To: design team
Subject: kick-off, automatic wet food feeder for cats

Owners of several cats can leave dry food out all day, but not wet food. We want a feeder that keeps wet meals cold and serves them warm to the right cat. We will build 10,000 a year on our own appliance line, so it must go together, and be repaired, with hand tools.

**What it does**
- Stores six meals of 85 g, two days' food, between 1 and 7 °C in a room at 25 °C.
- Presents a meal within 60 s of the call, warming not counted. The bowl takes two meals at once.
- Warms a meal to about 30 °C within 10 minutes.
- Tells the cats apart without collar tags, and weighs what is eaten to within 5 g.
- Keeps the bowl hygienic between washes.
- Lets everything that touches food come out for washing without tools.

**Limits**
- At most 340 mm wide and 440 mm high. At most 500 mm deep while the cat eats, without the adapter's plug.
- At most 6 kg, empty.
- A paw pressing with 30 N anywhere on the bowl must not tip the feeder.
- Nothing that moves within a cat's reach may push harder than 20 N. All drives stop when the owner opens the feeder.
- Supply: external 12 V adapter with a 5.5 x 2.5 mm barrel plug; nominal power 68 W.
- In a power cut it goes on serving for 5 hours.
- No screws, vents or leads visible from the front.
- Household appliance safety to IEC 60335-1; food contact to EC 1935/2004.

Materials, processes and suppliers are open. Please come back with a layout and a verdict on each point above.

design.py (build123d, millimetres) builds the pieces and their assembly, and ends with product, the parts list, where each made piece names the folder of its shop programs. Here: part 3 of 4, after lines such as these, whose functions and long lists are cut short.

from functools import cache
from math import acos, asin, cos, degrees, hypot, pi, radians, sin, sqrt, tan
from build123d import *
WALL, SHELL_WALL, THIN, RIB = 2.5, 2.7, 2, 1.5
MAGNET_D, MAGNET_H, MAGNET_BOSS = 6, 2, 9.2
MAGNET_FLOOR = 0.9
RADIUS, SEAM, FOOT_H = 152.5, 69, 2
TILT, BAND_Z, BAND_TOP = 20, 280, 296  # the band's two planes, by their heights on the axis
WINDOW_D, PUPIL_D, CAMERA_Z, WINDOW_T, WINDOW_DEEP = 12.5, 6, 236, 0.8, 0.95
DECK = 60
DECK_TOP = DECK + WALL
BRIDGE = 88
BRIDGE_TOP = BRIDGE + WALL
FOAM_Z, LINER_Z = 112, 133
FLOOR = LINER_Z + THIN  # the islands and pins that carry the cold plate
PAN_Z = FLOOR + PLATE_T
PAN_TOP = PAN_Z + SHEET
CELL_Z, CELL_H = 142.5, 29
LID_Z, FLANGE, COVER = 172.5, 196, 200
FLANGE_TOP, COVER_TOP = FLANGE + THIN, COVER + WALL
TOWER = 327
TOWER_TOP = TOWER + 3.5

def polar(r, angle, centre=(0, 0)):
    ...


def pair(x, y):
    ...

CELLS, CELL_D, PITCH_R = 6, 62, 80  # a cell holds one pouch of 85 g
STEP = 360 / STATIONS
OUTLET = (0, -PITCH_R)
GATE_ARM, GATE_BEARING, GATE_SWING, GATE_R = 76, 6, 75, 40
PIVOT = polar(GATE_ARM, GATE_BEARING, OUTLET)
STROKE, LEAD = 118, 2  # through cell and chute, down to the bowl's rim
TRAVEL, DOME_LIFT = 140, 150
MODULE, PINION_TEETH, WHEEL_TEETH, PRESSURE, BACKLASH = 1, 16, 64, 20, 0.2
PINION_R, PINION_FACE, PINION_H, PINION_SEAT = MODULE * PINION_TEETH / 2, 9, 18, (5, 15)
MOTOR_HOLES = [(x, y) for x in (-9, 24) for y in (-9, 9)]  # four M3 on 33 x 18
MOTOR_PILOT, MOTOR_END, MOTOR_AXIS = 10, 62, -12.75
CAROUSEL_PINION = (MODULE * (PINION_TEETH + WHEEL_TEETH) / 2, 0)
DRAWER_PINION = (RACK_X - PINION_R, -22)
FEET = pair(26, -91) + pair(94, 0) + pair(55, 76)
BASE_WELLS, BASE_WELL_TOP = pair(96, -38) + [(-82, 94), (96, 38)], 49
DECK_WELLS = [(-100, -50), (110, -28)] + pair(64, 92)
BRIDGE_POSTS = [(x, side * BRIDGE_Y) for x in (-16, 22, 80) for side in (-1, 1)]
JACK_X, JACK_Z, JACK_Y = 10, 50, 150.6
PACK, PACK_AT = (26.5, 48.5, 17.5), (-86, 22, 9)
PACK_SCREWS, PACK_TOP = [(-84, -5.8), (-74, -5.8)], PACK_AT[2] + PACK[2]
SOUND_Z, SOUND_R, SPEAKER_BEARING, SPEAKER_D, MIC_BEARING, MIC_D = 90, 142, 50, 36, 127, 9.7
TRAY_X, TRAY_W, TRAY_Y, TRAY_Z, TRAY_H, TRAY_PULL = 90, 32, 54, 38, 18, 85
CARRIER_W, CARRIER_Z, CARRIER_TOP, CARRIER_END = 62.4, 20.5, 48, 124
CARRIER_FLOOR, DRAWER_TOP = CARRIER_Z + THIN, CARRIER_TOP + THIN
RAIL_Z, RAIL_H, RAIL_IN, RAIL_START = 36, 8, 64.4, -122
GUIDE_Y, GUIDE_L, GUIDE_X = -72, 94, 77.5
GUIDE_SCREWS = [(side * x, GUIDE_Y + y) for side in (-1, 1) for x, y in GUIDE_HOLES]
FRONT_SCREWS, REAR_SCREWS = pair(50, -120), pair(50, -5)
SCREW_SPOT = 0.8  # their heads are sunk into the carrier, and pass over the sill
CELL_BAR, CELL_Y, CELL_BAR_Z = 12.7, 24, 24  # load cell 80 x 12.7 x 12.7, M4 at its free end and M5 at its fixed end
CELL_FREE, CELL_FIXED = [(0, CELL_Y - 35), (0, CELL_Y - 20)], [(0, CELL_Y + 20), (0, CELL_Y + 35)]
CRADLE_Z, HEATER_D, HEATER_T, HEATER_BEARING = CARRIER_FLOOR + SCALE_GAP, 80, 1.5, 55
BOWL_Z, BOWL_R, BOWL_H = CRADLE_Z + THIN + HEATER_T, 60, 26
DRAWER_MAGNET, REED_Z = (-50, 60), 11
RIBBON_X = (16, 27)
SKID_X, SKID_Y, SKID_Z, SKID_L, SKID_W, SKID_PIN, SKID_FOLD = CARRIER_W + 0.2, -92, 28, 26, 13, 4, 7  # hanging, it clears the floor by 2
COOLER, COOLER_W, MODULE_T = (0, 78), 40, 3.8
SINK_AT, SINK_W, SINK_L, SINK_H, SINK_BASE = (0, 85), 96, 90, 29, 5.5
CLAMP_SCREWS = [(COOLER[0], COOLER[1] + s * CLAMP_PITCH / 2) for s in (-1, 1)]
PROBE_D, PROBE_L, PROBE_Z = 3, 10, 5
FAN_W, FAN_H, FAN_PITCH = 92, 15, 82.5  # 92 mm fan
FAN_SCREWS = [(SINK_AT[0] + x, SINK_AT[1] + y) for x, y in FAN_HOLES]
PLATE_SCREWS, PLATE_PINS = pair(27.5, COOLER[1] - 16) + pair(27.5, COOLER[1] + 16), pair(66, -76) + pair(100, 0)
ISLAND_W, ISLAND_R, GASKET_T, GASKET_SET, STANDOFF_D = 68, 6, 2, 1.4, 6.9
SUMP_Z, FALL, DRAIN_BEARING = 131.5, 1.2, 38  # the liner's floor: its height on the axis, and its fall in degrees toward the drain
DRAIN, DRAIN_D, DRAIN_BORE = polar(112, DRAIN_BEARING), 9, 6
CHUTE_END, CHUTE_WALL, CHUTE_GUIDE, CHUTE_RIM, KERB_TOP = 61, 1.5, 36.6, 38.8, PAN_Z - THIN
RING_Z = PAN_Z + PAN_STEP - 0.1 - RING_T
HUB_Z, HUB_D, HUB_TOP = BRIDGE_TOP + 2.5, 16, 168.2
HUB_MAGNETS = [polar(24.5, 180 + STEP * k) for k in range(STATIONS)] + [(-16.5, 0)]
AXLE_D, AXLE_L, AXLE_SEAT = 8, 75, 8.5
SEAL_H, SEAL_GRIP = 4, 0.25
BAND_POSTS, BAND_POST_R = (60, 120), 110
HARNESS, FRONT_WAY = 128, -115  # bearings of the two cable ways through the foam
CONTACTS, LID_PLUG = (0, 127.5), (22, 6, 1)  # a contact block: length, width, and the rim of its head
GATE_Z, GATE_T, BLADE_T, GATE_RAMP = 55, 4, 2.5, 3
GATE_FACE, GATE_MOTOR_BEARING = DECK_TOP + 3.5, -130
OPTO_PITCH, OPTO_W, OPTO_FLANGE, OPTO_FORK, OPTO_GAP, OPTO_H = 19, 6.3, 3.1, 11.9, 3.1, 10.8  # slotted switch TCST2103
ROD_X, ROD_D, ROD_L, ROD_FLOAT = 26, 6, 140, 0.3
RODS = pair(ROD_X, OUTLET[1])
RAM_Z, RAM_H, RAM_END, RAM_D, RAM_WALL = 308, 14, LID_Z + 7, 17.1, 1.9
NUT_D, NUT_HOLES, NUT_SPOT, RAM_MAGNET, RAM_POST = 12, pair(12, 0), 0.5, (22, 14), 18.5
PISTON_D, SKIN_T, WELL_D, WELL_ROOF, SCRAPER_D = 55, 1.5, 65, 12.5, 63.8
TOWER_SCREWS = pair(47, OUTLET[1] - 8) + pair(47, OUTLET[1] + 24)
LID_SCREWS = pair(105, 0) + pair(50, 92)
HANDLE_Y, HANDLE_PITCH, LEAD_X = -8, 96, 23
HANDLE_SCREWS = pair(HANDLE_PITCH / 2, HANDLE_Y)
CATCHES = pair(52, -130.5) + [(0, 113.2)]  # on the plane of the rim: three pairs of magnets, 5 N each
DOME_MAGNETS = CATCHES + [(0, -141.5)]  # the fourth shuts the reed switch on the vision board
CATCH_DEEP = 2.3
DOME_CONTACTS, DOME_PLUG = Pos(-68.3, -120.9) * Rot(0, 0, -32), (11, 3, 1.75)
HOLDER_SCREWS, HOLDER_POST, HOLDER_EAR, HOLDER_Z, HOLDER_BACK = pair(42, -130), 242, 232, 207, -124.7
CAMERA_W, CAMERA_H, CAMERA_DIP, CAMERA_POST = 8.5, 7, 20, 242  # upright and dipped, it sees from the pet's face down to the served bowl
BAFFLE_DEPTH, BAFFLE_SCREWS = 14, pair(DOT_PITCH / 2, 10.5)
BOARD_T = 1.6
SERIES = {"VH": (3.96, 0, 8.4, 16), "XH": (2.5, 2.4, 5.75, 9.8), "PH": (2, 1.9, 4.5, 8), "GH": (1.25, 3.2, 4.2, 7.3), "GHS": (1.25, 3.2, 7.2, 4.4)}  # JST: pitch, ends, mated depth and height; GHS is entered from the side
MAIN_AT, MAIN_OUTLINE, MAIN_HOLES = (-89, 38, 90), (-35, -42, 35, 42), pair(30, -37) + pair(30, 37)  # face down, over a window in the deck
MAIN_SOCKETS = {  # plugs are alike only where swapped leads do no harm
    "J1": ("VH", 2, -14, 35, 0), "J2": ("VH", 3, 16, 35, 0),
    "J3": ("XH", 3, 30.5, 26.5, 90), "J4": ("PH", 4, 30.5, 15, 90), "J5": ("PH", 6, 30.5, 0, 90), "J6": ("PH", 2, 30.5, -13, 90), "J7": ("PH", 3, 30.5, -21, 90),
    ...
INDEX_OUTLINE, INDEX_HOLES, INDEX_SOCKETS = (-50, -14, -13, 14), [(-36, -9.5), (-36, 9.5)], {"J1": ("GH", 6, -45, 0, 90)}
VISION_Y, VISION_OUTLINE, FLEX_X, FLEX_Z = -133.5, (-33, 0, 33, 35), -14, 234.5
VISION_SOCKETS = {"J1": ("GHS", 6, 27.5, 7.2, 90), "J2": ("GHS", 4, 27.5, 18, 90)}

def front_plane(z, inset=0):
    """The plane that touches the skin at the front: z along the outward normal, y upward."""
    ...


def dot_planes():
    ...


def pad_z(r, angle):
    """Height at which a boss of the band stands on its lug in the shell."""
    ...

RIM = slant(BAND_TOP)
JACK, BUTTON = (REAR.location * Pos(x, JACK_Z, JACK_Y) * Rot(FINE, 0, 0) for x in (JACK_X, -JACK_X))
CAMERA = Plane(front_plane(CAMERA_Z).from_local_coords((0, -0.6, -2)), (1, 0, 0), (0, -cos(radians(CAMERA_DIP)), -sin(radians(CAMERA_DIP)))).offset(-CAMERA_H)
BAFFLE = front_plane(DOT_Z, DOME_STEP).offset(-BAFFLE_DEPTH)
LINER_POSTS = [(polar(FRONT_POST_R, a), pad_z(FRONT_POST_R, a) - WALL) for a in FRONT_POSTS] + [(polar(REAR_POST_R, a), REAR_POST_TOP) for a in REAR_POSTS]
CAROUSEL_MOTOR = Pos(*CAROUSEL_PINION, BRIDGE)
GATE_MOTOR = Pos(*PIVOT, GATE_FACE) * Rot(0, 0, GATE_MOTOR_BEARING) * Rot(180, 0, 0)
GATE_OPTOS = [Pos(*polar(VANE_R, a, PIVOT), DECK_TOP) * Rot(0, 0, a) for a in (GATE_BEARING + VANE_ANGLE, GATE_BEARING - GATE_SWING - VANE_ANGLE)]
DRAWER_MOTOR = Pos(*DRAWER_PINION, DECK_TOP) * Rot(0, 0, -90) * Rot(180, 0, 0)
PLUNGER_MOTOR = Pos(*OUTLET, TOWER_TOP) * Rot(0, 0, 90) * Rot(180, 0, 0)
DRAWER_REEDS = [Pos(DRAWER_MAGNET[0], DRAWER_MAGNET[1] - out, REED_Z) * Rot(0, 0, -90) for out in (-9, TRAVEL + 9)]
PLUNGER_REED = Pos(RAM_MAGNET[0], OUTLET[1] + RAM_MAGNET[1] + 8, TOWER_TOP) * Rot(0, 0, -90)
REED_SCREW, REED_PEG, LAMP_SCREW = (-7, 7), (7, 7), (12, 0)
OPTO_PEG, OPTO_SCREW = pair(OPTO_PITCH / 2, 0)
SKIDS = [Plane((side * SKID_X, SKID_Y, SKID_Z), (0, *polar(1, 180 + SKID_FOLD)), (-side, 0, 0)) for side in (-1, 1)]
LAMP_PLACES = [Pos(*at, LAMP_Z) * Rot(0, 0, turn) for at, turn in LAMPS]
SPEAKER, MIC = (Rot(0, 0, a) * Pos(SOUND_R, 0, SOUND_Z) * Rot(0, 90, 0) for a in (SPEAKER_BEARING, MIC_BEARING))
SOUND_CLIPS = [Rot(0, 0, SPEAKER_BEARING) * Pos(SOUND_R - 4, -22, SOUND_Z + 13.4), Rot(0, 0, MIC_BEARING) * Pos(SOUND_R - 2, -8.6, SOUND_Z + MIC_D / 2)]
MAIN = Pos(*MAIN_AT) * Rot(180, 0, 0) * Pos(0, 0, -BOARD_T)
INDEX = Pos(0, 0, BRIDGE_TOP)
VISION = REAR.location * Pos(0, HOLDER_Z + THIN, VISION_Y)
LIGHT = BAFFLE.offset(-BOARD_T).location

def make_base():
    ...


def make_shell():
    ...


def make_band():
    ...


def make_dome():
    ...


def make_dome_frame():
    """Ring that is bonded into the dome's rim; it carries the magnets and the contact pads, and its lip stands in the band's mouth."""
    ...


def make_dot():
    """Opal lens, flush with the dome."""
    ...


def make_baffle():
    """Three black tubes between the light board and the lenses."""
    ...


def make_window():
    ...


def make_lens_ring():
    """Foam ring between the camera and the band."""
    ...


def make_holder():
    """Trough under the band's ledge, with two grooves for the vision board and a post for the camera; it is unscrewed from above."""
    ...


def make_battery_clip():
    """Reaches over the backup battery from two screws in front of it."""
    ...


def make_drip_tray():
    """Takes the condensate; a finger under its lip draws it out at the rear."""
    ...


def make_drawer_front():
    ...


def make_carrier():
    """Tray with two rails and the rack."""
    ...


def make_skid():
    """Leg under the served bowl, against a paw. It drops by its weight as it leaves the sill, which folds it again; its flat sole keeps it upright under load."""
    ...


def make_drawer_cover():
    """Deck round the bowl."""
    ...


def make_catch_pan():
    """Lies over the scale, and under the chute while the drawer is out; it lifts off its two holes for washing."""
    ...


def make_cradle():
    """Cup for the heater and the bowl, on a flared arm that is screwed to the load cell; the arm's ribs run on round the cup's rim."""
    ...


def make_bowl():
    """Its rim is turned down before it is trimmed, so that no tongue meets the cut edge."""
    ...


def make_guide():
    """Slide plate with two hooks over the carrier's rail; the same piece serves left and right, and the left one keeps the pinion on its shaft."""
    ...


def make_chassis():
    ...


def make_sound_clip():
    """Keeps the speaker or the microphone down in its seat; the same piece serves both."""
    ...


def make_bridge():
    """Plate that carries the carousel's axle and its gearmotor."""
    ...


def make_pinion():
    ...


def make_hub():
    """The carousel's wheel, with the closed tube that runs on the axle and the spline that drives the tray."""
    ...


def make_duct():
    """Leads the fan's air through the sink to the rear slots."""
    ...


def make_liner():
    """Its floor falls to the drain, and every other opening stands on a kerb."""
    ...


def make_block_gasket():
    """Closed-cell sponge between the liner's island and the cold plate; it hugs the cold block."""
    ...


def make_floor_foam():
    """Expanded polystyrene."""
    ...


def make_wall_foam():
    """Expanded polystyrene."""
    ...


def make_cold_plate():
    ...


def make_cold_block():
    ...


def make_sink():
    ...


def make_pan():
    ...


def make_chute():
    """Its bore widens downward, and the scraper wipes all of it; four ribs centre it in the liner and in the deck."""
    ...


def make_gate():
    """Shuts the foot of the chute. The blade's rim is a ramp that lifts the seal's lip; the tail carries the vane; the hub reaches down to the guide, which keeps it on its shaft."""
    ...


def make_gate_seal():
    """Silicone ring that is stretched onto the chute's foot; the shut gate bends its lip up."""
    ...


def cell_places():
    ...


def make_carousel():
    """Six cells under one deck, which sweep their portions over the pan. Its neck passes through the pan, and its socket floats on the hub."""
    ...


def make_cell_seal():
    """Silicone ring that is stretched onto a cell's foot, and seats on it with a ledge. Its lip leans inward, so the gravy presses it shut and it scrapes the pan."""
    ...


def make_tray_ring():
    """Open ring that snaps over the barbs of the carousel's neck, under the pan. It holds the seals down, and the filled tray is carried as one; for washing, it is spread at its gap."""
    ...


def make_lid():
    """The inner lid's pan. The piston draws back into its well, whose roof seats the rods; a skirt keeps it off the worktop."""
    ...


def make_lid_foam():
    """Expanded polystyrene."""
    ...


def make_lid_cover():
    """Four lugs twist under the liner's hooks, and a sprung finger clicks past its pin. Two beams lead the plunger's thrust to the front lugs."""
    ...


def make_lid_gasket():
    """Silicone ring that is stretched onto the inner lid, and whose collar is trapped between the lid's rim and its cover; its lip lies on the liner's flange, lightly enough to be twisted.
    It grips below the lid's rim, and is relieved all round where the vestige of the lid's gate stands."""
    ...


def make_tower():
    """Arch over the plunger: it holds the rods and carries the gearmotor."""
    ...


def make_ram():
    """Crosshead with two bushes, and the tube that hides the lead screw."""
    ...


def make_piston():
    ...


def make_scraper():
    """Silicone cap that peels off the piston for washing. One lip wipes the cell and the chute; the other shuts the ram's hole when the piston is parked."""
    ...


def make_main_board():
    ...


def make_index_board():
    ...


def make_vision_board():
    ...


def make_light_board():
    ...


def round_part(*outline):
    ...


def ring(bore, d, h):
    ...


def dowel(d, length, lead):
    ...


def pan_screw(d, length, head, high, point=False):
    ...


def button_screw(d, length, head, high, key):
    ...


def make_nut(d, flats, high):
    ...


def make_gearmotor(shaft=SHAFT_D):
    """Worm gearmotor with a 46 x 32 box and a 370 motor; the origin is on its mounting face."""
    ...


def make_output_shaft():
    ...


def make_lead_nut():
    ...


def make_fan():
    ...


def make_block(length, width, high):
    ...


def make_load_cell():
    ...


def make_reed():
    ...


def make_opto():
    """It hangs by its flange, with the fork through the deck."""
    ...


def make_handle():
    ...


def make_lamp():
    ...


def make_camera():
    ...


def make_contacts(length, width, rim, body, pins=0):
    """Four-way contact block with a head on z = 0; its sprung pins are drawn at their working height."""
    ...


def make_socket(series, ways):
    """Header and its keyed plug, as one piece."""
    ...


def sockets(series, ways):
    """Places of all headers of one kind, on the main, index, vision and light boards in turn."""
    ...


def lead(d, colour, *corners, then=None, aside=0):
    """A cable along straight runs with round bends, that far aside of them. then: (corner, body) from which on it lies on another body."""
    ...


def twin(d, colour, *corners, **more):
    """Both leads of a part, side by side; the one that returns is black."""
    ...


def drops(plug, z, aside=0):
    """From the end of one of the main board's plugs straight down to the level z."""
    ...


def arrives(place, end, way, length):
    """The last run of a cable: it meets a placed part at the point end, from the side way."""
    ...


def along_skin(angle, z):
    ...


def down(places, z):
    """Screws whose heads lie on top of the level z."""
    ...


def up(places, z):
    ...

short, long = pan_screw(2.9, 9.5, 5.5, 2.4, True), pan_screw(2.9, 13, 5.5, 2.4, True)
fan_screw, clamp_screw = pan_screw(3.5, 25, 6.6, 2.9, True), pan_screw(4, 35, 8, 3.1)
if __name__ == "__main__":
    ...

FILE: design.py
    m3x6, m3x8, m4x10 = pan_screw(3, 6, 5.6, 2.4), pan_screw(3, 8, 5.6, 2.4), pan_screw(4, 10, 8, 3.1)
    m5x10 = button_screw(5, 10, 9.5, 2.75, 3)
    magnet, foot, rod = dowel(MAGNET_D, MAGNET_H, 0.15), round_part((0, 0), (8, 0), (6.7, -FOOT_H), (0, -FOOT_H)), dowel(ROD_D, ROD_L, 0.6)
    gearmotor, shaft, pinion, guide, dot, reed, lamp = make_gearmotor(), make_output_shaft(), make_pinion(), make_guide(), make_dot(), make_reed(), make_lamp()
    opto, cell_seal, panel_nut, sound_clip = make_opto(), make_cell_seal(), make_nut(8, 13, 4), make_sound_clip()
    skid, push_on = make_skid(), round_part((SKID_PIN / 2 - 0.02, 0.8), (3.4, 0), (4.9, 0), (4.9, 0.5), (3.6, 0.5), (SKID_PIN / 2 - 0.02, 1.3))
    probe, washer, wave_washer = dowel(PROBE_D, PROBE_L + 2, 0.3), ring(4.3, 9, 0.8), ring(4.3, 9, 0.5)
    socket = {kind: make_socket(*kind) for kind in (("VH", 2), ("VH", 3), *(("XH", n) for n in (2, 3, 4)), *(("PH", n) for n in range(2, 9)), ("GH", 6), ("GHS", 4), ("GHS", 6))}
    half_tooth, sink_under = Rot(0, 0, 180 / PINION_TEETH), FOAM_Z - SINK_BASE
    gate_turn = Rot(0, 0, GATE_BEARING)
    assembly = Compound(children=[
        make_base(),  # Base-1
        make_shell(),  # Body shell-1
        make_band(),  # Band-1
        RIM.location * make_dome(),  # Dome-1
        RIM.location * make_dome_frame(),  # Dome frame-1
        *[plane.location * dot for plane in dot_planes()],  # Light dot
        BAFFLE.location * make_baffle(),  # Light baffle-1
        LIGHT * make_light_board(),  # Light board-1
        *[LIGHT * place * short for place in up(BAFFLE_SCREWS, 0)],  # Light board screw
        *[RIM.location * place * magnet for place in down(DOME_MAGNETS, 0)],  # Dome magnet
        *[RIM.location * place * magnet for place in down(CATCHES, -CATCH_DEEP)],  # Band magnet
        RIM.location * DOME_CONTACTS * Pos(0, 0, -1) * make_contacts(*DOME_PLUG, 4, 0.5),  # Band contacts-1
        RIM.location * DOME_CONTACTS * Pos(0, 0, THIN) * make_contacts(*DOME_PLUG, THIN - 0.5),  # Dome pads-1
        *[up([polar(BAND_POST_R, a)], pad_z(BAND_POST_R, a) - WALL)[0] * long for a in BAND_POSTS],  # Band screw
        front_plane(CAMERA_Z).offset(-WINDOW_DEEP).location * make_window(),  # Camera window-1
        make_holder(),  # Camera holder-1

        *[place * short for place in down(HOLDER_SCREWS, HOLDER_POST + WALL)],  # Holder screw
        VISION * make_vision_board(),  # Vision board-1
        CAMERA.location * make_camera(),  # Camera-1
        front_plane(CAMERA_Z, WALL).location * Pos(0, 0, -1.5) * make_lens_ring(),  # Lens ring-1
        *[place * foot for place in down(FEET, FOOT_H)],  # Foot
        *[place * long for place in up(BASE_WELLS, BASE_WELL_TOP - WALL)],  # Base screw
        JACK * round_part((0, -11), (3.25, -11), (3.25, -8), (4, -8), (4, 0), (5, 0), (5, 2), (2.8, 2), (2.8, -7), (1.25, -7), (1.25, 1), (0, 1)),  # Power socket-1
        BUTTON * round_part((0, -11), (3.25, -11), (3.25, -8), (4, -8), (4, 0), (5, 0), (5, 1.2), (3, 1.2), (3, 2.4), (0, 2.4)),  # Feed button-1
        *[place * Pos(0, 0, -2.4) * Rot(180, 0, 0) * panel_nut for place in (JACK, BUTTON)],  # Socket nut
        Pos(*PACK_AT) * make_block(*PACK),  # Backup battery-1
        Pos(0, 0, PACK_TOP) * make_battery_clip(),  # Battery clip-1
        *[place * short for place in down(PACK_SCREWS, PACK_TOP + WALL)],  # Battery clip screw
        SPEAKER * round_part((0, -1.5), (15, 0), (SPEAKER_D / 2, 0), (SPEAKER_D / 2, -3), (15, -3), (9, -5), (9, -8), (0, -8)),  # Speaker-1
        MIC * Pos(0, 0, -2) * dowel(MIC_D, 5, 0.2),  # Microphone-1
        *[place * sound_clip for place in SOUND_CLIPS],  # Sound clip
        *[place * Pos(0, 0, WALL) * short for place in SOUND_CLIPS],  # Sound clip screw
        make_drip_tray(),  # Drip tray-1
        *[Pos(0, GUIDE_Y, RAIL_Z) * Rot(0, 0, a) * guide for a in (180, 0)],  # Guide
        *[place * short for place in down(GUIDE_SCREWS, RAIL_Z)],  # Guide screw
        *[place * reed for place in DRAWER_REEDS + [PLUNGER_REED]],  # Limit switch
        *[place * Pos(*REED_SCREW, WALL) * short for place in DRAWER_REEDS + [PLUNGER_REED]],  # Switch screw
        *[place * opto for place in GATE_OPTOS],  # Gate switch
        *[place * Pos(*OPTO_SCREW, OPTO_FLANGE) * short for place in GATE_OPTOS],  # Gate switch screw
        make_drawer_front(),  # Drawer front-1
        make_carrier(),  # Carrier-1
        make_drawer_cover(),  # Drawer cover-1
        *[place * long for place in up(FRONT_SCREWS + REAR_SCREWS, CARRIER_Z + SCREW_SPOT)],  # Drawer screw
        Pos(*DRAWER_MAGNET, CARRIER_Z) * magnet,  # Drawer magnet-1
        *[plane.location * skid for plane in SKIDS],  # Skid
        *[plane.offset(2.85).location * push_on for plane in SKIDS],  # Skid washer
        Pos(0, CELL_Y, CELL_BAR_Z) * make_load_cell(),  # Load cell-1
        *[place * m5x10 for place in up(CELL_FIXED, CELL_BAR_Z - WALL)],  # Load cell screw
        *[place * m4x10 for place in down(CELL_FREE, CELL_BAR_Z + CELL_BAR + WALL)],  # Cradle screw
        Pos(*OUTLET, CRADLE_Z) * make_cradle(),  # Cradle-1
        Pos(*OUTLET, BOWL_Z - HEATER_T) * dowel(HEATER_D, HEATER_T, 0.2),  # Heater-1
        Pos(*OUTLET, BOWL_Z) * make_bowl(),  # Bowl-1
        Pos(0, 0, DRAWER_TOP) * make_catch_pan(),  # Catch pan-1
        make_chassis(),  # Chassis-1
        *[place * long for place in up(DECK_WELLS, FOAM_Z - WALL)],  # Chassis screw
        make_bridge(),  # Drive bridge-1
        *[place * long for place in down(BRIDGE_POSTS, BRIDGE_TOP)],  # Bridge screw
        CAROUSEL_MOTOR * gearmotor,  # Carousel motor-1
        CAROUSEL_MOTOR * half_tooth * shaft,  # Carousel motor shaft-1
        GATE_MOTOR * gearmotor,  # Gate motor-1
        Pos(*PIVOT, GATE_FACE) * gate_turn * Rot(0, 180, 0) * shaft,  # Gate motor shaft-1
        DRAWER_MOTOR * gearmotor,  # Drawer motor-1
        Pos(*DRAWER_PINION, DECK_TOP) * Rot(0, 180, 0) * shaft,  # Drawer motor shaft-1
        PLUNGER_MOTOR * make_gearmotor(8),  # Plunger motor-1
        PLUNGER_MOTOR * Pos(0, 0, -18) * dowel(8, 157, 0.5),  # Lead screw-1
        Pos(*OUTLET, RAM_Z + WALL) * make_lead_nut(),  # Lead nut-1
        *[motor * Pos(*p, WALL) * m3x6 for motor in (CAROUSEL_MOTOR, GATE_MOTOR, DRAWER_MOTOR) for p in MOTOR_HOLES],  # Motor screw
        *[PLUNGER_MOTOR * place * m3x8 for place in down(MOTOR_HOLES, TOWER_TOP - TOWER)],  # Plunger motor screw
        Pos(*CAROUSEL_PINION, HUB_Z + 0.5) * half_tooth * pinion,  # Pinion-1
        Pos(*DRAWER_PINION, RAIL_Z + 0.5) * pinion,  # Pinion-2
        Pos(0, 0, BRIDGE_TOP) * dowel(AXLE_D, AXLE_L, 0.8),  # Axle-1
        Pos(0, 0, BRIDGE_TOP) * ring(13, 24, 2.5),  # Thrust washer-1
        Pos(0, 0, HUB_Z) * make_hub(),  # Hub-1
        *[place * magnet for place in down(HUB_MAGNETS, HUB_Z + 1 + MAGNET_FLOOR)],  # Index magnet
        INDEX * make_index_board(),  # Index board-1
        *[place * short for place in down(INDEX_HOLES, BRIDGE_TOP + BOARD_T)],  # Index board screw
        MAIN * make_main_board(),  # Main board-1
        *[MAIN * place * short for place in up(MAIN_HOLES, 0)],  # Main board screw
        *[place * socket["VH", 2] for place in sockets("VH", 2)],  # Plug VH2
        *[place * socket["VH", 3] for place in sockets("VH", 3)],  # Plug VH3
        *[place * socket["XH", 2] for place in sockets("XH", 2)],  # Plug XH2
        *[place * socket["XH", 3] for place in sockets("XH", 3)],  # Plug XH3
        *[place * socket["XH", 4] for place in sockets("XH", 4)],  # Plug XH4
        *[place * socket["PH", 2] for place in sockets("PH", 2)],  # Plug PH2
        *[place * socket["PH", 3] for place in sockets("PH", 3)],  # Plug PH3
        *[place * socket["PH", 4] for place in sockets("PH", 4)],  # Plug PH4
        *[place * socket["PH", 5] for place in sockets("PH", 5)],  # Plug PH5
        *[place * socket["PH", 6] for place in sockets("PH", 6)],  # Plug PH6
        *[place * socket["PH", 7] for place in sockets("PH", 7)],  # Plug PH7
        *[place * socket["PH", 8] for place in sockets("PH", 8)],  # Plug PH8
        *[place * socket["GH", 6] for place in sockets("GH", 6)],  # Plug GH6
        *[place * socket["GHS", 4] for place in sockets("GHS", 4)],  # Plug GHS4
        *[place * socket["GHS", 6] for place in sockets("GHS", 6)],  # Plug GHS6
        *[place * lamp for place in LAMP_PLACES],  # UV lamp
        *[place * Pos(*LAMP_SCREW, 1.5) * short for place in LAMP_PLACES],  # Lamp screw
        Pos(0, 0, DECK_TOP) * make_duct(),  # Air duct-1
        Pos(*SINK_AT, DECK_TOP + THIN) * make_fan(),  # Fan-1
        *[place * fan_screw for place in down(FAN_SCREWS, DECK_TOP + THIN + FAN_H)],  # Fan screw
        Pos(*SINK_AT, FOAM_Z) * make_sink(),  # Heat sink-1
        Pos(*COOLER, FOAM_Z) * make_block(COOLER_W, COOLER_W, MODULE_T),  # Cooling module-1
        Pos(*COOLER, FOAM_Z + MODULE_T) * make_cold_block(),  # Cold block-1
        Pos(-COOLER_W / 2 - 2, COOLER[1], FOAM_Z + MODULE_T + PROBE_Z) * Rot(0, 90, 0) * probe,  # Cold thermistor-1
        Pos(-34, COOLER[1] + 8, FOAM_Z) * make_block(10, 5, 3),  # Sink thermistor-1
        Pos(-34, COOLER[1] - 2, FOAM_Z) * make_block(18, 7.5, 3.8),  # Thermal cut-out-1
        *[place * washer for place in up(CLAMP_SCREWS, sink_under)],  # Insulating washer
        *[place * washer for place in up(CLAMP_SCREWS, sink_under - 0.8)],  # Clamp washer
        *[place * wave_washer for place in up(CLAMP_SCREWS, sink_under - 1.6)],  # Wave washer
        *[place * clamp_screw for place in up(CLAMP_SCREWS, sink_under - 2.1)],  # Clamp screw
        make_liner(),  # Liner-1
        *[up([at], top - WALL)[0] * long for at, top in LINER_POSTS],  # Liner screw
        make_floor_foam(),  # Floor foam-1
        Pos(0, 0, LINER_Z) * make_wall_foam(),  # Wall foam-1
        Pos(0, 0, FLOOR) * make_cold_plate(),  # Cold plate-1
        Pos(0, 0, FLOOR - GASKET_SET) * make_block_gasket(),  # Block gasket-1
        *[place * m3x8 for place in up(PLATE_SCREWS, FLOOR - GASKET_SET - THIN)],  # Plate screw
        Pos(0, 0, LINER_Z - SEAL_H) * ring(HUB_D, HUB_D + 8, SEAL_H),  # Hub seal-1
        Pos(*DRAIN, DECK - 2) * ring(DRAIN_D - 0.2, DRAIN_D + 3, SUMP_Z - DECK - 4),  # Drain hose-1
        Pos(*CONTACTS, FLANGE_TOP) * make_contacts(*LID_PLUG, 5, 1),  # Spring contacts-1
        Pos(*OUTLET, KERB_TOP) * make_chute(),  # Chute-1
        Pos(*PIVOT, GATE_Z) * gate_turn * make_gate(),  # Gate-1
        Pos(*OUTLET, CHUTE_END) * make_gate_seal(),  # Gate seal-1
        Pos(0, 0, PAN_Z) * make_pan(),  # Floor pan-1
        Pos(0, 0, CELL_Z) * make_carousel(),  # Carousel-1
        *[place * cell_seal for place in down(cell_places(), PAN_TOP)],  # Cell seal
        Pos(0, 0, RING_Z) * make_tray_ring(),  # Tray ring-1
        Pos(0, 0, LID_Z) * make_lid(),  # Inner lid-1
        Pos(0, 0, LID_Z + THIN) * make_lid_foam(),  # Lid foam-1
        Pos(0, 0, COVER) * make_lid_cover(),  # Lid cover-1
        Pos(0, 0, FLANGE_TOP) * make_lid_gasket(),  # Lid gasket-1
        *[place * long for place in down(LID_SCREWS, COVER_TOP) + down(TOWER_SCREWS, COVER_TOP + WALL)],  # Lid screw
        Pos(*CONTACTS, COVER_TOP) * make_contacts(*LID_PLUG, WALL),  # Contact pads-1
        Pos(0, HANDLE_Y, COVER_TOP) * make_handle(),  # Lid handle-1
        *[place * m4x10 for place in up(HANDLE_SCREWS, COVER)],  # Handle screw
        make_tower(),  # Tower-1
        *[place * rod for place in down(RODS, TOWER - ROD_L)],  # Guide rod
        Pos(*OUTLET, RAM_Z) * make_ram(),  # Ram-1
        *[Pos(*OUTLET) * place * m3x8 for place in up(NUT_HOLES, RAM_Z + NUT_SPOT)],  # Nut screw
        Pos(*OUTLET) * Pos(*RAM_MAGNET, RAM_Z + RAM_POST - MAGNET_H) * magnet,  # Ram magnet-1
        Pos(*OUTLET, LID_Z + SKIN_T) * make_piston(),  # Piston-1
        up([OUTLET], RAM_END - WALL)[0] * short,  # Piston screw-1
        Pos(*OUTLET, LID_Z) * make_scraper(),  # Scraper-1
    ])

    def made(folder, material, finish):
        return {"folder": folder, "material": material, "finish": finish}

    def bought(name, finish, material, grams, **more):
        return {"bought": name, "finish": finish, "material": material, "grams": grams, **more}

    def thread(male, d, pitch, a, b):
        return {"male": male, "d": d, "pitch": pitch, "from": list(a), "to": list(b)}

    def motor(name, rating, grams=150):
        label = f"DC gear motor JGY-370, self-locking worm, 12 V, {rating}"
        tapped = [thread(False, 3, 0.5, (*p, 0), (*p, -6)) for p in MOTOR_HOLES]
        return label, {name: bought(label, "zinc steel", "steel", grams, threads=tapped)}

    def geared(name, rating):
        label, case = motor(name, rating)
        return {**case, name + " shaft": bought(label, "steel", "steel", 7.5)}

    def each(name, *numbers):
        return [f"{name}-{k}" for k in (numbers if len(numbers) > 1 else range(1, numbers[0] + 1))]

    def put(copies, way=None, travel=40):
        copies = [copies] if isinstance(copies, str) else copies
        return {"put": copies, "from": list(way), "travel": travel} if way else {"put": copies}

    def lower(copy, high, *slants, **more):
        """Down through the band's mouth: slanting back past the ledge, then straight into the liner."""
        return {"put": [copy], "path": [[0, 0, high], *map(list, slants), [0, -60, 120]], **more}

    def group(name, *steps):
        return {"group": name, "steps": list(steps)}

    satin, gloss, black, white = "#201d1c plastic", "#030303 gloss plastic", "black plastic", "white plastic"
    screw_label, screw_case = motor("Plunger motor", "150 rpm, 0.1 N m, 0.3 A, with Tr8x2 lead screw and acetal nut")
    TOP, UNDER, FRONT, BACK = (0, 0, 1), (0, 0, -1), (0, -1, 0), (0, 1, 0)
    rim_up, inward = tuple(RIM.z_dir), tuple(-BAFFLE.z_dir)
    cell_threads = [thread(False, d, pitch, (x, y - CELL_Y, 0), (x, y - CELL_Y, CELL_BAR)) for places, d, pitch in ((CELL_FREE, 4, 0.7), (CELL_FIXED, 5, 0.8)) for x, y in places]
    skids = [(1, "left skid"), (2, "right skid")]
    index_magnets = each("Index magnet", len(HUB_MAGNETS))
    main_kinds = [f"Plug {series}{ways}" for series, ways, *_ in MAIN_SOCKETS.values()]
    main_plugs = [copy for kind in dict.fromkeys(main_kinds) for copy in each(kind, main_kinds.count(kind))]
    # Supply: an outside 12 V 8 A adapter feeds the socket and J1; behind them lie two fuses
    #   F1, 5 A: cooling module 3.3 A through its cut-out (Q2, J2), off while a drive runs.
    #   F2, 4 A: heater 1.7 A (Q3, J9), fan 0.17 A (Q4, J3), the battery's trickle charge, and through a diode the two rails below.
    #   In a power cut the 8.4 V battery (J15, F3) feeds those two rails for some six hours, as long as the food keeps; a coin cell keeps the clock U8.
    #   VM, 12 V, 1.1 A, cut by Q1 when the dome's reed switch opens (J11): carousel motor (U3, J6), gate motor (U4, J8),
    #     drawer motor (U5, J14), plunger motor (U6, J12, the lid's contacts), and the UV-C lamps 0.17 A (Q5, J7), which return through the shut drawer's switch.
    #   5 V, 0.9 A, from U1: controller U2, index board (J5), vision board with camera, speaker and microphone (J11), lights (J13, the dome's contacts), load cell (U7, J9).
    #   Inputs of U2: thermistors (J4, J9), gate switches (J8), drawer switches and feed button (J10), plunger switch (J12).
    motor_end, reed_end, lamp_top, opto_top = ((MOTOR_END, 0, MOTOR_AXIS), (1, 0, 0)), (11.5, 0, 3), (0, 0, 1.5), (0, 0, OPTO_FLANGE)
    leads_z, plug_y, side_x = FOAM_Z + 2, VISION_Y + BOARD_T + 3.1, -VISION_SOCKETS["J1"][2] - SERIES["GHS"][2] / 2
    feed_z, audio_z = (HOLDER_Z + THIN + VISION_SOCKETS[plug][3] for plug in ("J1", "J2"))
    way, harness = lambda r, turn=0: polar(r, FRONT_WAY + turn), polar(139, HARNESS)
    audio = lambda k: [(side_x, plug_y, audio_z + k), (-36, plug_y, audio_z + k), (-46, plug_y + k, 220), (*way(140 - k, 1.2), 218), (*way(140 - k, 1.2), 106)]
    dome_contacts, cover_z, tower_y = RIM.location * DOME_CONTACTS, COVER_TOP + 3.5, OUTLET[1] + 36
    lead_ys = [COOLER[1] + side * (COOLER_W / 2 - 2.5) for side in (-1, 1)]  # the module's leads leave at two corners
    ribbon = lambda x: [*drops("J9", 34, x / 5 - 4), (-112 + x / 5, 56, 34), (-68, 50 + x / 5, 30), (-64, 16 + x / 2, 7), (x, 16 + x / 2, 7), (x, 2, 7), (x, 2, 18.5), (x, 90, 18.5), (x, 90, DRAWER_TOP - 2)]
    cables = [
        # The base's leads hang in loops, so that they are plugged with the base held a hand's breadth below the deck
        *twin(2.2, "red", *arrives(JACK, (0, 0, -11), (0, 0, -1), 12.6)[::-1], (-68, 127, JACK_Z), (-98, 100, JACK_Z), (-100, 50, 46), (-128, 28, 40), (-124, -8, 34), *drops("J1", 34)[::-1]),
        *twin(1, "white", *drops("J10", 30, -4), (-104, 76, 30), (-97, 101, 41), (-63, 128, 41), (-6, 128, 41), *arrives(BUTTON, (0, 0, -11), (0, 0, -1), 11)),
        *twin(1, "white", *drops("J10", 32), (-104, 40, 44), (-96, 56, 32), (-70, 56, 16), (-64, 40, 14), *arrives(DRAWER_REEDS[0], reed_end, (1, 0, 0), 18)),
        *twin(1, "white", *drops("J10", 28, 4), (-132, 20, 46), (-110, -14, 26), (-72, -16, 14), *arrives(DRAWER_REEDS[1], (-11.5, 0, 3), (-1, 0, 0), 51)),
        *twin(1.2, "red", *drops("J15", 24), *arrives(Pos(*PACK_AT), (0, PACK[1] / 2, PACK[2] / 2), BACK, 12)),
        # Flat cable to the drawer, in a loop that rolls under the carrier
        *twin(0.8, "orange", *ribbon(RIBBON_X[1]), (RIBBON_X[1], 60, DRAWER_TOP - 2), (36, 16, 46.3), (41, -16, 38), (38.5, -25, 36), *arrives(Pos(*OUTLET, BOWL_Z - HEATER_T / 2), (*polar(HEATER_D / 2, HEATER_BEARING), 0), (*polar(1, HEATER_BEARING), 0), 18), then=(10, "drawer")),
        *twin(0.8, "orange", *ribbon(RIBBON_X[0]), (RIBBON_X[0], 52, DRAWER_TOP - 2), (0, 52, DRAWER_TOP - 2), (0, 52, CELL_BAR_Z + CELL_BAR), then=(10, "drawer")),
        # Cooling
        lead(2, "red", *drops("J2", 66.5, -4), (-46, 30, 66.5), (-46, 30, 100), (-63, 30, 100), (-63, COOLER[1], 100), (-63, COOLER[1], leads_z), (-43, COOLER[1], leads_z)),
        lead(2, "red", (-43, COOLER[1] - 4, leads_z), (-51, COOLER[1] - 4, leads_z), (-51, lead_ys[0], leads_z), (-COOLER_W / 2, lead_ys[0], leads_z)),
        lead(2, "black", *drops("J2", 66.5), (-41, 27, 66.5), (-41, 27, 103), (-55, 27, 103), (-55, lead_ys[1], 100), (-55, lead_ys[1], leads_z + 0.5), (-COOLER_W / 2, lead_ys[1], leads_z)),
        *twin(1, "white", *drops("J4", 74, -2), (-49, 25, 74), (-49, 25, 97), (-57, 34, 97), (-57, COOLER[1] + 8, 97), (-57, COOLER[1] + 8, leads_z), (-39, COOLER[1] + 8, leads_z)),
        *twin(1, "white", *drops("J4", 74, 2), (-49, 21, 74), (-49, 21, 97), (-67, 21, 97), (-67, COOLER[1], 97), (-67, COOLER[1], 121), (-22, COOLER[1], 121)),
        *twin(1, "yellow", *drops("J3", 72), (-65, 20, 72), (-65, 55.5, 76), (-FAN_W / 2, 55.5, 76)),
        # Drives, their switches, and the lamps
        *twin(1.6, "grey", *drops("J5", 70), (-38, 27, 76), (-38, 22, 109), (INDEX_SOCKETS["J1"][2], 0, 109), (INDEX_SOCKETS["J1"][2], 0, BRIDGE_TOP + BOARD_T + SERIES["GH"][3])),
        *twin(1.2, "red", *drops("J6", 72), (-56, 32, 72), (116, 32, 76), *arrives(CAROUSEL_MOTOR, *motor_end, 14)),
        *twin(1, "violet", *drops("J7", 68, -1), (-62, 24, 68), (-50, 8, 68), (-54, -70, 85), *arrives(LAMP_PLACES[0], lamp_top, TOP, 12)),
        *twin(1, "violet", *drops("J7", 66, 1), (-60, 26, 66), (-47, 8, 66), (-44, -35, 85), *arrives(LAMP_PLACES[1], lamp_top, TOP, 13)),
        *twin(1.2, "red", *drops("J8", 70, -4), (-72, 22, 70), (-48, 6, 76), (-56, -104, 80), (-34, -130, 80), (6, -138, 79), *arrives(GATE_MOTOR, *motor_end, 13)),
        *twin(1, "white", *drops("J8", 74), (-70, 18, 76), (-44, 4, 78), (-34, -31, 77), (80, -33, 77), *arrives(GATE_OPTOS[0], opto_top, TOP, 11)),
        *twin(1, "white", *drops("J8", 72, 4), (-68, 16, 73), (-42, 2, 74), (-32, -33, 80), (80, -35, 80), (110, -70, 80), (98, -100, 78), *arrives(GATE_OPTOS[1], opto_top, TOP, 11)),
        *twin(1.2, "red", *drops("J14", 72), (-110, 14, 72), (-110, -10, 72), (-112, -70, 75), (-92, -98, 75), *arrives(DRAWER_MOTOR, *motor_end, 14)),
        # Vision board: its feed, the camera's flex, speaker and microphone
        *twin(1.6, "grey", *drops("J11", 70), (-111, 20, 70), (-111, -12, 76), (-124, -50, 98), (-92, -96, 98), (*way(139), 98), (*way(139), feed_z), (-44, plug_y, feed_z), (side_x, plug_y, feed_z)),
        lead(0.3, "orange", *arrives(CAMERA.location, (-CAMERA_W / 2, 0, 0.3), (-1, 0, 0), 2)[::-1], (FLEX_X + 5, VISION_Y - 1, FLEX_Z), (FLEX_X + 2, VISION_Y - 1, FLEX_Z)),
        *twin(1, "blue", *audio(-1), *[(*polar(136, a), 106) for a in range(-90, 31, 30)], *arrives(SPEAKER, (0, 0, -8), (0, 0, -1), 12)),
        *twin(1, "green", *audio(1), *[(*polar(136, a), 106) for a in (-140, -170, 160)], (-98, 92, SOUND_Z + 4), *arrives(MIC, (0, 0, -2), (0, 0, -1), 13)),
        # The plunger is fed through the contacts between liner and lid
        *twin(1.6, "grey", *drops("J12", 70), (-133, 34, 70), (-133, 34, 102), (-108, 86, 102), (*harness, 102), (*harness, FLANGE - 4), (-42, 126, FLANGE - 14), (*CONTACTS, FLANGE - 14), (*CONTACTS, FLANGE_TOP - 5)),
        *twin(1.2, "red", (2, CONTACTS[1], COVER_TOP + 1), (2, CONTACTS[1], COVER_TOP + 11), (LEAD_X - 1.4, 100, cover_z), (LEAD_X - 1.4, -29, cover_z), (LEAD_X - 1.4, -33, 222), (LEAD_X - 1.4, tower_y, 234), (LEAD_X - 1.4, tower_y - 1, 343), (LEAD_X - 1.4, -2, 343), *arrives(PLUNGER_MOTOR, *motor_end, 16)),
        *twin(1, "white", (6, CONTACTS[1], COVER_TOP + 1), (6, CONTACTS[1], COVER_TOP + 9), (LEAD_X + 1.4, 100, cover_z), (LEAD_X + 1.4, -29, cover_z), (LEAD_X + 1.4, -33, 222), (LEAD_X + 1.4, tower_y, 234), (LEAD_X + 1.4, tower_y - 1, 314), (LEAD_X + 1.4, -36, 324), *arrives(PLUNGER_REED, (-11.5, 0, 3), (-1, 0, 0), 10)),
        # The lights are fed through the contacts between band and dome
        *twin(1.6, "white", *drops("J13", 70), (-130, 10, 70), (-130, -14, 76), (-124, -50, 102), (-92, -96, 102), (*way(139, -1.2), 102), (*way(139, -1.2), 228), *arrives(dome_contacts, (0, 0, -5), UNDER, 7)),
        *twin(1.6, "white", tuple((dome_contacts * Pos(0, 0, THIN + 1)).position), along_skin(-118, 280), *arrives(LIGHT, (-3.6, -17.5, BOARD_T + 2.6), (-1, 0, 0), 30), then=(0, "dome")),
    ]
    product = {
        "name": "Automatic wet food pet feeder",
        "yearly": 10000,
        "pieces": {
            "Base": made("base", "ABS", satin),
            "Body shell": made("shell", "ABS", satin),
            "Band": made("band", "PC-ABS", "#0c0a0e plastic"),
            "Dome": made("dome", "PC", gloss),
            "Dome frame": made("dome_frame", "PC-ABS", black),
            "Light dot": made("dot", "PC", white),
            "Light baffle": made("baffle", "PC-ABS", black),
            "Camera window": made("window", "PC", "#141218 tinted clear"),
            "Camera holder": made("holder", "ABS", black),
            "Lens ring": made("lens_ring", "foam", "black rubber"),
            "Drip tray": made("drip_tray", "PP", satin),
            "Guide": made("guide", "acetal (POM)", white),
            "Drawer front": made("drawer_front", "ABS", satin),
            "Carrier": made("carrier", "ABS", black),
            "Drawer cover": made("drawer_cover", "ABS", satin),
            "Cradle": made("cradle", "PA6-GF30 V0", black),
            "Skid": made("skid", "PA6-GF30", black),
            "Battery clip": made("battery_clip", "PA6-GF30", black),
            "Sound clip": made("sound_clip", "PA6-GF30", black),
            "Catch pan": made("catch_pan", "PP", black),
            "Bowl": made("bowl", "stainless steel 304", "polished stainless steel"),
            "Chassis": made("chassis", "ABS V0", "grey plastic"),
            "Drive bridge": made("bridge", "PA6-GF30", "dark grey plastic"),
            "Pinion": made("pinion", "PA6-GF30", "#e8dfc0 plastic"),
            "Hub": made("hub", "acetal (POM)", white),
            "Air duct": made("duct", "ABS V0", black),
            "Heat sink": made("sink", "aluminium 6063-T6", "aluminium"),
            "Cold block": made("cold_block", "aluminium 6063-T6", "aluminium"),
            "Cold plate": made("cold_plate", "aluminium 6061-T6", "aluminium"),
            "Block gasket": made("block_gasket", "foam", "dark grey rubber"),
            "Liner": made("liner", "PP", "light grey plastic"),
            "Floor foam": made("floor_foam", "foam", "#f0efe8 plastic"),
            "Wall foam": made("wall_foam", "foam", "#f0efe8 plastic"),
            "Chute": made("chute", "PP", white),
            "Gate": made("gate", "PP-GF30", "#5a9bd4 plastic"),
            "Gate seal": made("gate_seal", "silicone", "#c8553d rubber"),
            "Floor pan": made("pan", "stainless steel 304", "polished stainless steel"),
            "Carousel": made("carousel", "PP", white),
            "Cell seal": made("cell_seal", "silicone", "#5a9bd4 rubber"),
            "Tray ring": made("tray_ring", "acetal (POM)", white),
            "Inner lid": made("lid", "PP", "light grey plastic"),
            "Lid foam": made("lid_foam", "foam", "#f0efe8 plastic"),
            "Lid cover": made("lid_cover", "ABS", "dark grey plastic"),
            "Lid gasket": made("lid_gasket", "silicone", "dark grey rubber"),
            "Tower": made("tower", "ABS", "grey plastic"),
            "Ram": made("ram", "acetal (POM)", white),
            "Piston": made("piston", "PP", white),
            "Scraper": made("scraper", "silicone", "#5a9bd4 rubber"),
            "Main board": made("main_board", "FR4", "green plastic"),
            "Index board": made("index_board", "FR4", "green plastic"),
            "Vision board": made("vision_board", "FR4", "green plastic"),
            "Light board": made("light_board", "FR4", "white plastic"),
            **geared("Carousel motor", "10 rpm, 0.8 N m, 0.3 A"),
            **geared("Gate motor", "6 rpm, 1 N m, 0.3 A"),
            **geared("Drawer motor", "50 rpm, 0.25 N m, 0.3 A"),
            **screw_case,
            "Lead screw": bought(screw_label, "stainless steel", "stainless steel", 53),
            "Lead nut": bought(screw_label, black, "acetal", 4, threads=[thread(False, 3, 0.5, (*p, 0), (*p, 6)) for p in NUT_HOLES]),
            "Cooling module": bought("thermoelectric module TEC1-12704, 40 x 40 x 3.8, 12 V 38 W, sealed edge", white, "ceramic", 22),
            "Fan": bought("fan 92 x 15, 12 V 2 W", black, "PBT", 68),
            "Thermal cut-out": bought("bimetal thermal cut-out KSD9700, 70 C, 10 A", "steel", "steel", 3),
            "Sink thermistor": bought("NTC thermistor 10 k, surface probe", "brass", "brass", 1),
            "Cold thermistor": bought("NTC thermistor 10 k, 3 mm stainless probe", "stainless steel", "stainless steel", 0.5),
            "Heater": bought("foil heater on 80 mm aluminium disc, 12 V 20 W, with thermistor, 45 C thermostat and thermal fuse", "aluminium", "aluminium", 20),
            "Load cell": bought("bar load cell 5 kg, 80 x 12.7 x 12.7", "aluminium", "aluminium", 27, threads=cell_threads),
            "UV lamp": bought("UV-C LED module 275 nm, 12 V 1 W, with quartz window", "aluminium", "aluminium", 5),
            "Camera": bought("camera module OV5640, 1080p, 140 degrees, with 24-way DVP flex, 2.8 V 0.3 W", black, "plastic", 1),
            "Speaker": bought("loudspeaker 36 mm, 8 ohm 2 W", black, "steel", 12),
            "Microphone": bought("electret microphone 9.7 mm", "aluminium", "aluminium", 1),
            "Limit switch": bought("reed switch in flange housing 23 x 14 x 6, 0.5 A", black, "PA6", 3),
            "Gate switch": bought("slotted optical switch TCST2103 with leads, 5 V", black, "PC", 1.5),
            "Feed button": bought("panel push button M8 x 1, momentary, 1 A", black, "brass", 4, threads=[thread(True, 8, 1, (0, 0, 0), (0, 0, -8))]),
            "Backup battery": bought("NiMH battery pack 8.4 V 200 mAh with lead, 48.5 x 26.5 x 17.5", "#2f7d4a plastic", "steel", 45),
            "Lid handle": bought("bow handle, 96 mm centres, M4", black, "PA6", 16, threads=[thread(False, 4, 0.7, (*p, 0), (*p, 10)) for p in pair(HANDLE_PITCH / 2, 0)]),

            "Power socket": bought("DC panel socket 5.5 x 2.5, 12 V 10 A", black, "brass", 5, threads=[thread(True, 8, 1, (0, 0, 0), (0, 0, -8))]),
            "Spring contacts": bought("spring contact connector, 4 pins at 5 mm, 2 A", black, "PA6", 2),
            "Contact pads": bought("contact pad connector, 4 pads at 5 mm, 2 A", black, "PA6", 1),
            "Band contacts": bought("spring contact connector, 4 pins at 2.5 mm, 1 A", black, "PA6", 0.6),
            "Dome pads": bought("contact pad connector, 4 pads at 2.5 mm, 1 A", black, "PA6", 0.3),
            **{f"Plug {series}{ways}": bought(f"JST {series} header and plug, {ways} ways, {dict(VH=10, XH=3, PH=2, GH=1, GHS=1)[series]} A", "#f2ecd8 plastic", "PA6", 2 if series == "VH" else 0.5) for series, ways in socket},
            "Skid washer": bought("push-on retaining washer for a 4 mm shaft", "stainless steel", "stainless steel", 0.1),
            "Hub seal": bought("rotary shaft seal 16 x 24 x 4, FKM", "black rubber", "rubber FKM", 2),
            "Drain hose": bought("silicone hose 8.8 x 12", "#dfe6e6 rubber", "silicone", 4),
            **{name: {"bought": "MAGNET 6x2"} for name in ("Dome magnet", "Band magnet", "Drawer magnet", "Index magnet", "Ram magnet")},
            **{name + " screw": {"bought": "TAPPING 2.9x9.5"} for name in ("Light board", "Holder", "Guide", "Switch", "Gate switch", "Index board", "Main board", "Lamp", "Piston", "Battery clip", "Sound clip")},
            **{name + " screw": {"bought": "TAPPING 2.9x13"} for name in ("Band", "Base", "Drawer", "Chassis", "Bridge", "Liner", "Lid")},
            "Fan screw": {"bought": "TAPPING 3.5x25"},
            # The motor, nut, load cell, plate and clamp screws have a locking and sealing patch, which their names leave out
            "Motor screw": {"bought": "ISO7045 M3x6"},
            "Plunger motor screw": {"bought": "ISO7045 M3x8"},
            "Nut screw": {"bought": "ISO7045 M3x8"},
            "Load cell screw": {"bought": "ISO7380 M5x10"},
            "Cradle screw": {"bought": "ISO7045 M4x10"},
            "Handle screw": {"bought": "ISO7045 M4x10"},
            "Plate screw": {"bought": "ISO7045 M3x8", "finish": "stainless steel"},
            "Clamp screw": {"bought": "ISO7045 M4x35", "finish": "stainless steel"},
            "Insulating washer": {"bought": "NYLON M4"},
            "Clamp washer": {"bought": "ISO7089 M4"},
            "Wave washer": {"bought": "DIN137 M4"},
            "Axle": {"bought": "ISO2338 8x75", "finish": "stainless steel"},
            "Thrust washer": {"bought": "ISO7089 M12"},
            "Socket nut": {"bought": "ISO4035 M8x1"},
            "Guide rod": {"bought": "ISO2338 6x140", "finish": "stainless steel"},
            "Foot": {"bought": "FOOT 16x2"},
        },
        "bodies": {
            "frame": ["Base-1"],
            "carousel": ["Hub-1", "Carousel-1", *each("Cell seal", CELLS), "Tray ring-1", *index_magnets],
            "carousel pinion": ["Carousel motor shaft-1", "Pinion-1"],
            "gate": ["Gate motor shaft-1", "Gate-1"],
            "plunger": ["Ram-1", "Lead nut-1", *each("Nut screw", 2), "Ram magnet-1", "Piston-1", "Piston screw-1", "Scraper-1"],
            "lead screw": ["Lead screw-1"],
            "drawer": ["Carrier-1", "Drawer front-1", "Drawer cover-1", *each("Drawer screw", 4), "Drawer magnet-1", "Load cell-1", *each("Load cell screw", 2), *each("Cradle screw", 2), "Cradle-1", "Heater-1", "Bowl-1", "Catch pan-1"],
            "drawer pinion": ["Drawer motor shaft-1", "Pinion-2"],
            **{name: [f"Skid-{k}", f"Skid washer-{k}"] for k, name in skids},
            "dome": ["Dome-1", "Dome frame-1", *each("Light dot", 3), "Light baffle-1", "Light board-1", *each("Light board screw", 2), *each("Dome magnet", 4), "Dome pads-1", "Plug GHS4-2"],
            "drip tray": ["Drip tray-1"],
        },
        "joins": [
            *[[copy, "Dome-1", "glue"] for copy in ["Dome frame-1", "Light baffle-1", *each("Light dot", 3)]],
            *[[copy, "Dome frame-1", "glue"] for copy in [*each("Dome magnet", 4), "Dome pads-1"]],
            *[[copy, "Band-1", "glue"] for copy in [*each("Band magnet", 3), "Band contacts-1"]],
            *[[copy, "Hub-1", "press"] for copy in index_magnets],
            *[[copy, "Base-1", "glue"] for copy in each("Foot", len(FEET))],
            *[[copy, "Main board-1", "solder"] for copy in main_plugs],
            *[[copy, "Tower-1", "press"] for copy in each("Guide rod", 2)],
            *[[copy, "Liner-1", "press"] for copy in ("Hub seal-1", "Spring contacts-1")],
            *[[f"Skid washer-{k}", f"Skid-{k}", "press"] for k, _ in skids],
            ["Plug GH6-1", "Index board-1", "solder"], ["Plug GHS6-1", "Vision board-1", "solder"], ["Plug GHS4-1", "Vision board-1", "solder"], ["Plug GHS4-2", "Light board-1", "solder"],
            ["Camera-1", "Camera holder-1", "glue"], ["Lens ring-1", "Band-1", "glue"], ["Camera window-1", "Band-1", "glue"],
            ["Drawer magnet-1", "Carrier-1", "glue"], ["Ram magnet-1", "Ram-1", "press"], ["Axle-1", "Drive bridge-1", "press"],
            ["Heater-1", "Cradle-1", "glue"], ["Bowl-1", "Heater-1", "rests"], ["Catch pan-1", "Drawer cover-1", "rests"], ["Catch pan-1", "Carrier-1", "rests"],
            ["Pinion-1", "Carousel motor shaft-1", "press"], ["Pinion-2", "Drawer motor shaft-1", "press"], ["Gate-1", "Gate motor shaft-1", "press"],
            ["Cold thermistor-1", "Cold block-1", "glue"], ["Sink thermistor-1", "Heat sink-1", "glue"], ["Thermal cut-out-1", "Heat sink-1", "glue"],
            ["Contact pads-1", "Lid cover-1", "glue"], ["Lid cover-1", "Liner-1", "snap"], ["Tray ring-1", "Carousel-1", "snap"],
            # These are of silicone, and are stretched on
            ["Gate seal-1", "Chute-1", "press"], ["Scraper-1", "Piston-1", "press"], ["Drain hose-1", "Liner-1", "press"], ["Lid gasket-1", "Inner lid-1", "press"],
            *[[copy, "Carousel-1", "press"] for copy in each("Cell seal", CELLS)],
            # The tray, keyed on the hub's spline and the liner's pegs, and the chute lift out for washing
            ["Floor pan-1", "Cold plate-1", "rests"], ["Chute-1", "Liner-1", "rests"],
        ],
        "joints": [
            {"name": "carousel", "type": "hinge", "on": "frame", "moves": "carousel", "at": [0, 0, HUB_Z], "axis": TOP},
            {"name": "carousel pinion", "type": "hinge", "on": "frame", "moves": "carousel pinion", "at": [*CAROUSEL_PINION, BRIDGE], "axis": TOP},
            # The optical switches end the gate's range; two pins under the deck stop it 2.4 degrees further on
            {"name": "gate", "type": "hinge", "on": "frame", "moves": "gate", "at": [*PIVOT, GATE_FACE], "axis": UNDER, "range": [0, GATE_SWING]},
            {"name": "plunger", "type": "slide", "on": "frame", "moves": "plunger", "at": [*OUTLET, RAM_Z], "axis": UNDER, "range": [0, STROKE], "after": {"gate": GATE_SWING, "carousel": STEP}},
            {"name": "lead screw", "type": "hinge", "on": "frame", "moves": "lead screw", "at": [*OUTLET, TOWER_TOP], "axis": TOP},
            {"name": "drawer", "type": "slide", "on": "frame", "moves": "drawer", "at": [0, GUIDE_Y, RAIL_Z], "axis": FRONT, "range": [0, TRAVEL]},
            {"name": "drawer pinion", "type": "hinge", "on": "frame", "moves": "drawer pinion", "at": [*DRAWER_PINION, DECK_TOP], "axis": UNDER},
            *[{"name": name, "type": "hinge", "on": "drawer", "moves": name, "at": tuple(plane.origin), "axis": (1, 0, 0), "range": [0, 90 - SKID_FOLD]} for (_, name), plane in zip(skids, SKIDS)],
            # The magnets hold the dome, which weighs 3 N, with 15 N; a hand lifts it right off
            {"name": "dome", "type": "slide", "on": "frame", "moves": "dome", "at": [0, 0, BAND_TOP], "axis": rim_up, "range": [0, DOME_LIFT], "loose": True},
            {"name": "drip tray", "type": "slide", "on": "frame", "moves": "drip tray", "at": [TRAY_X, TRAY_Y + 20, TRAY_Z], "axis": BACK, "range": [0, TRAY_PULL], "comes_out": True},
        ],
        "stops": [
            {"joint": "plunger", "at": 0, "between": ["Ram-1", "Tower-1"]},
            {"joint": "plunger", "at": STROKE, "between": ["Ram-1", "Inner lid-1"]},
            {"joint": "drawer", "at": 0, "between": ["Drawer front-1", "Base-1"]},
            {"joint": "drawer", "at": TRAVEL, "between": ["Carrier-1", "Guide-1"]},
            {"joint": "dome", "at": 0, "between": ["Dome frame-1", "Band-1"]},
            {"joint": "drip tray", "at": 0, "between": ["Drip tray-1", "Base-1"]},
        ],
        "followers": [{"joint": name, "between": [f"Skid-{k}", "Base-1"], "toward": 1} for k, name in skids],
        "bends": [["Gate seal-1", "Gate-1"]],
        "couples": [
            {"follows": "carousel pinion", "drive": "carousel", "ratio": -WHEEL_TEETH / PINION_TEETH, "between": ["Pinion-1", "Hub-1"]},
            {"follows": "drawer pinion", "drive": "drawer", "ratio": degrees(1 / PINION_R), "between": ["Pinion-2", "Carrier-1"]},
            {"follows": "lead screw", "drive": "plunger", "ratio": 360 / LEAD, "between": ["Lead screw-1", "Lead nut-1"], "unit": True},
        ],
        # The worms lock themselves. Peaks are those of the drivers' current limits, under which the slides run on to their stops; the drawer's is 15 N, against pinching.
        "drives": [
            {"joint": "carousel", "by": ["Carousel motor-1", "Carousel motor shaft-1"], "rated": 2.5, "peak": 2.8, "speed": 15},
            {"joint": "gate", "by": ["Gate motor-1", "Gate motor shaft-1"], "rated": 0.5, "peak": 0.64, "speed": 36},
            {"joint": "plunger", "by": ["Plunger motor-1", "Lead screw-1"], "rated": 60, "peak": 90, "speed": 5},
            {"joint": "drawer", "by": ["Drawer motor-1", "Drawer motor shaft-1"], "rated": 15, "peak": 15, "speed": 42},
        ],
        # The six portions lie on the pan, and the carousel only sweeps them round
        "tools": [
            {"on": "Carousel-1", "at": [0, 0, CELL_Z + 11], "payload_kg": 0.51},
            {"on": "Bowl-1", "at": [*OUTLET, BOWL_Z + 8], "payload_kg": 0.17},
        ],
        "carries": [{"on": ["Bowl-1"], "newtons": 30}],  # a paw
        "cables": cables,
        "order": [
            put("Body shell-1"),
            group("vision board", put("Vision board-1"), put(["Plug GHS6-1", "Plug GHS4-1"], BACK)),
            group("camera", put("Camera holder-1"), put("@vision board", TOP), put("Camera-1", CAMERA.z_dir)),
            group("band", put("Band-1"), put(each("Band magnet", 3), TOP), put("Band contacts-1", rim_up), put("Camera window-1", front_plane(CAMERA_Z).z_dir), put("Lens ring-1", BACK),
                  {"put": ["@camera"], "path": [[0, 5, 0], [0, 0, -50]]}, put(each("Holder screw", 2), TOP)),
            put("@band", TOP, 120),
            put(each("Band screw", 2), UNDER),
            group("liner", put("Liner-1"), put("Hub seal-1", UNDER), put("Spring contacts-1", TOP), put("Block gasket-1", TOP, 150), put("Cold plate-1", TOP, 150), put(each("Plate screw", 4), UNDER)),
            put("@liner", UNDER, 220),
            put(each("Liner screw", 4), UNDER, 70),  # with a 250 mm blade
            put("Wall foam-1", UNDER, 160),
            put("Floor foam-1", UNDER, 80),
            put("Drain hose-1", UNDER, 90),
            group("cold block", put("Cold block-1"), put("Cold thermistor-1", (-1, 0, 0))),
            put("@cold block", UNDER, 80),
            put("Cooling module-1", UNDER, 70),
            group("sink", put("Heat sink-1"), put(["Sink thermistor-1", "Thermal cut-out-1"], TOP)),
            put("@sink", UNDER, 70),
            put(each("Insulating washer", 2), UNDER, 60),
            put(each("Clamp washer", 2), UNDER, 60),
            put(each("Wave washer", 2), UNDER, 60),
            put(each("Clamp screw", 2), UNDER, 90),
            group("index board", put("Index board-1"), put("Plug GH6-1", TOP)),
            group("hub", put("Hub-1"), put(index_magnets, TOP, 100)),
            group("drives", put("Drive bridge-1"), put("Axle-1", TOP), put(["Carousel motor-1", "Carousel motor shaft-1"], UNDER), put(each("Motor screw", 4), TOP),
                  put("@index board", TOP), put(each("Index board screw", 2), TOP), put("Pinion-1", TOP)),
            group("main board", put("Main board-1"), put(main_plugs, UNDER)),
            group("chassis", put("Chassis-1"), put(each("Gate switch", 2), TOP, 60), put(each("Gate switch screw", 2), TOP, 60),
                  put(["Gate motor-1", "Gate motor shaft-1"], TOP, 80), put(["Drawer motor-1", "Drawer motor shaft-1"], TOP, 80), put(each("Motor screw", *range(5, 13)), UNDER), put(["Pinion-2", "Gate-1"], UNDER),
                  put(["Speaker-1", "Microphone-1", *each("UV lamp", 2)], TOP, 60), put(each("Lamp screw", 2), TOP, 60), put(each("Sound clip", 2), TOP, 60), put(each("Sound clip screw", 2), TOP, 60), put("Air duct-1", TOP, 60), put("Fan-1", TOP, 60), put(each("Fan screw", 4), TOP, 60),
                  put("@main board", TOP, 60), put(each("Main board screw", 4), TOP, 60), put("@drives", TOP, 60), put(each("Bridge screw", 6), TOP), put("Thrust washer-1", TOP, 150), put("@hub", TOP, 150)),
            put("@chassis", UNDER, 190),
            put(each("Chassis screw", 4), UNDER, 80),  # then the shell's leads are plugged, through the deck's window
            group("drawer", put("Carrier-1"), put("Drawer magnet-1", UNDER),
                  *[step for (k, _), plane in zip(skids, SKIDS) for step in (put(f"Skid-{k}", -plane.z_dir), put(f"Skid washer-{k}", plane.z_dir))], put("Load cell-1", TOP), put(each("Load cell screw", 2), UNDER), put("Cradle-1", TOP), put(each("Cradle screw", 2), TOP),
                  put("Heater-1", TOP), put("Drawer front-1", FRONT), put("Drawer cover-1", TOP), put(each("Drawer screw", 4), UNDER), put(["Bowl-1", "Catch pan-1"], TOP)),
            group("base", put("Base-1"), put(each("Foot", len(FEET)), UNDER), put(each("Limit switch", 2), TOP, 80), put(each("Switch screw", 2), TOP, 80),
                  put("Backup battery-1", TOP, 80), put("Battery clip-1", TOP, 80), put(each("Battery clip screw", 2), TOP, 80), put(["Power socket-1", "Feed button-1"], BACK), {"put": each("Socket nut", 2), "path": [list(-Plane(JACK).z_dir * 14), [0, 0, 40]]}, put("@drawer", FRONT, 290),
                  {"put": ["Guide-1"], "path": [[-7, 0, 0], [0, 0, 50]]}, {"put": ["Guide-2"], "path": [[7, 0, 0], [0, 0, 50]]}, put(each("Guide screw", 4), TOP, 60), put("Drip tray-1", BACK, 110)),
            put("@base", UNDER, 60),
            put(each("Base screw", 4), UNDER, 70),
            group("chute", put("Chute-1"), put("Gate seal-1", UNDER)),
            put("@chute", TOP, 290),
            group("tray", put("Carousel-1"), put(each("Cell seal", CELLS), UNDER), put("Floor pan-1", UNDER), put("Tray ring-1", UNDER)),
            lower("@tray", 115, (0, -18, 11)),
            group("ram", put("Ram-1"), put("Ram magnet-1", TOP)),
            group("plunger", put("Tower-1"), put(["Plunger motor-1", "Lead screw-1", "Lead nut-1"], FRONT, 90), put(each("Plunger motor screw", 4), UNDER, 160), put("Limit switch-3", TOP),
                  put("Switch screw-3", TOP), put("@ram", UNDER, 150), put(each("Nut screw", 2), UNDER, 150), put(each("Guide rod", 2), UNDER, 170)),
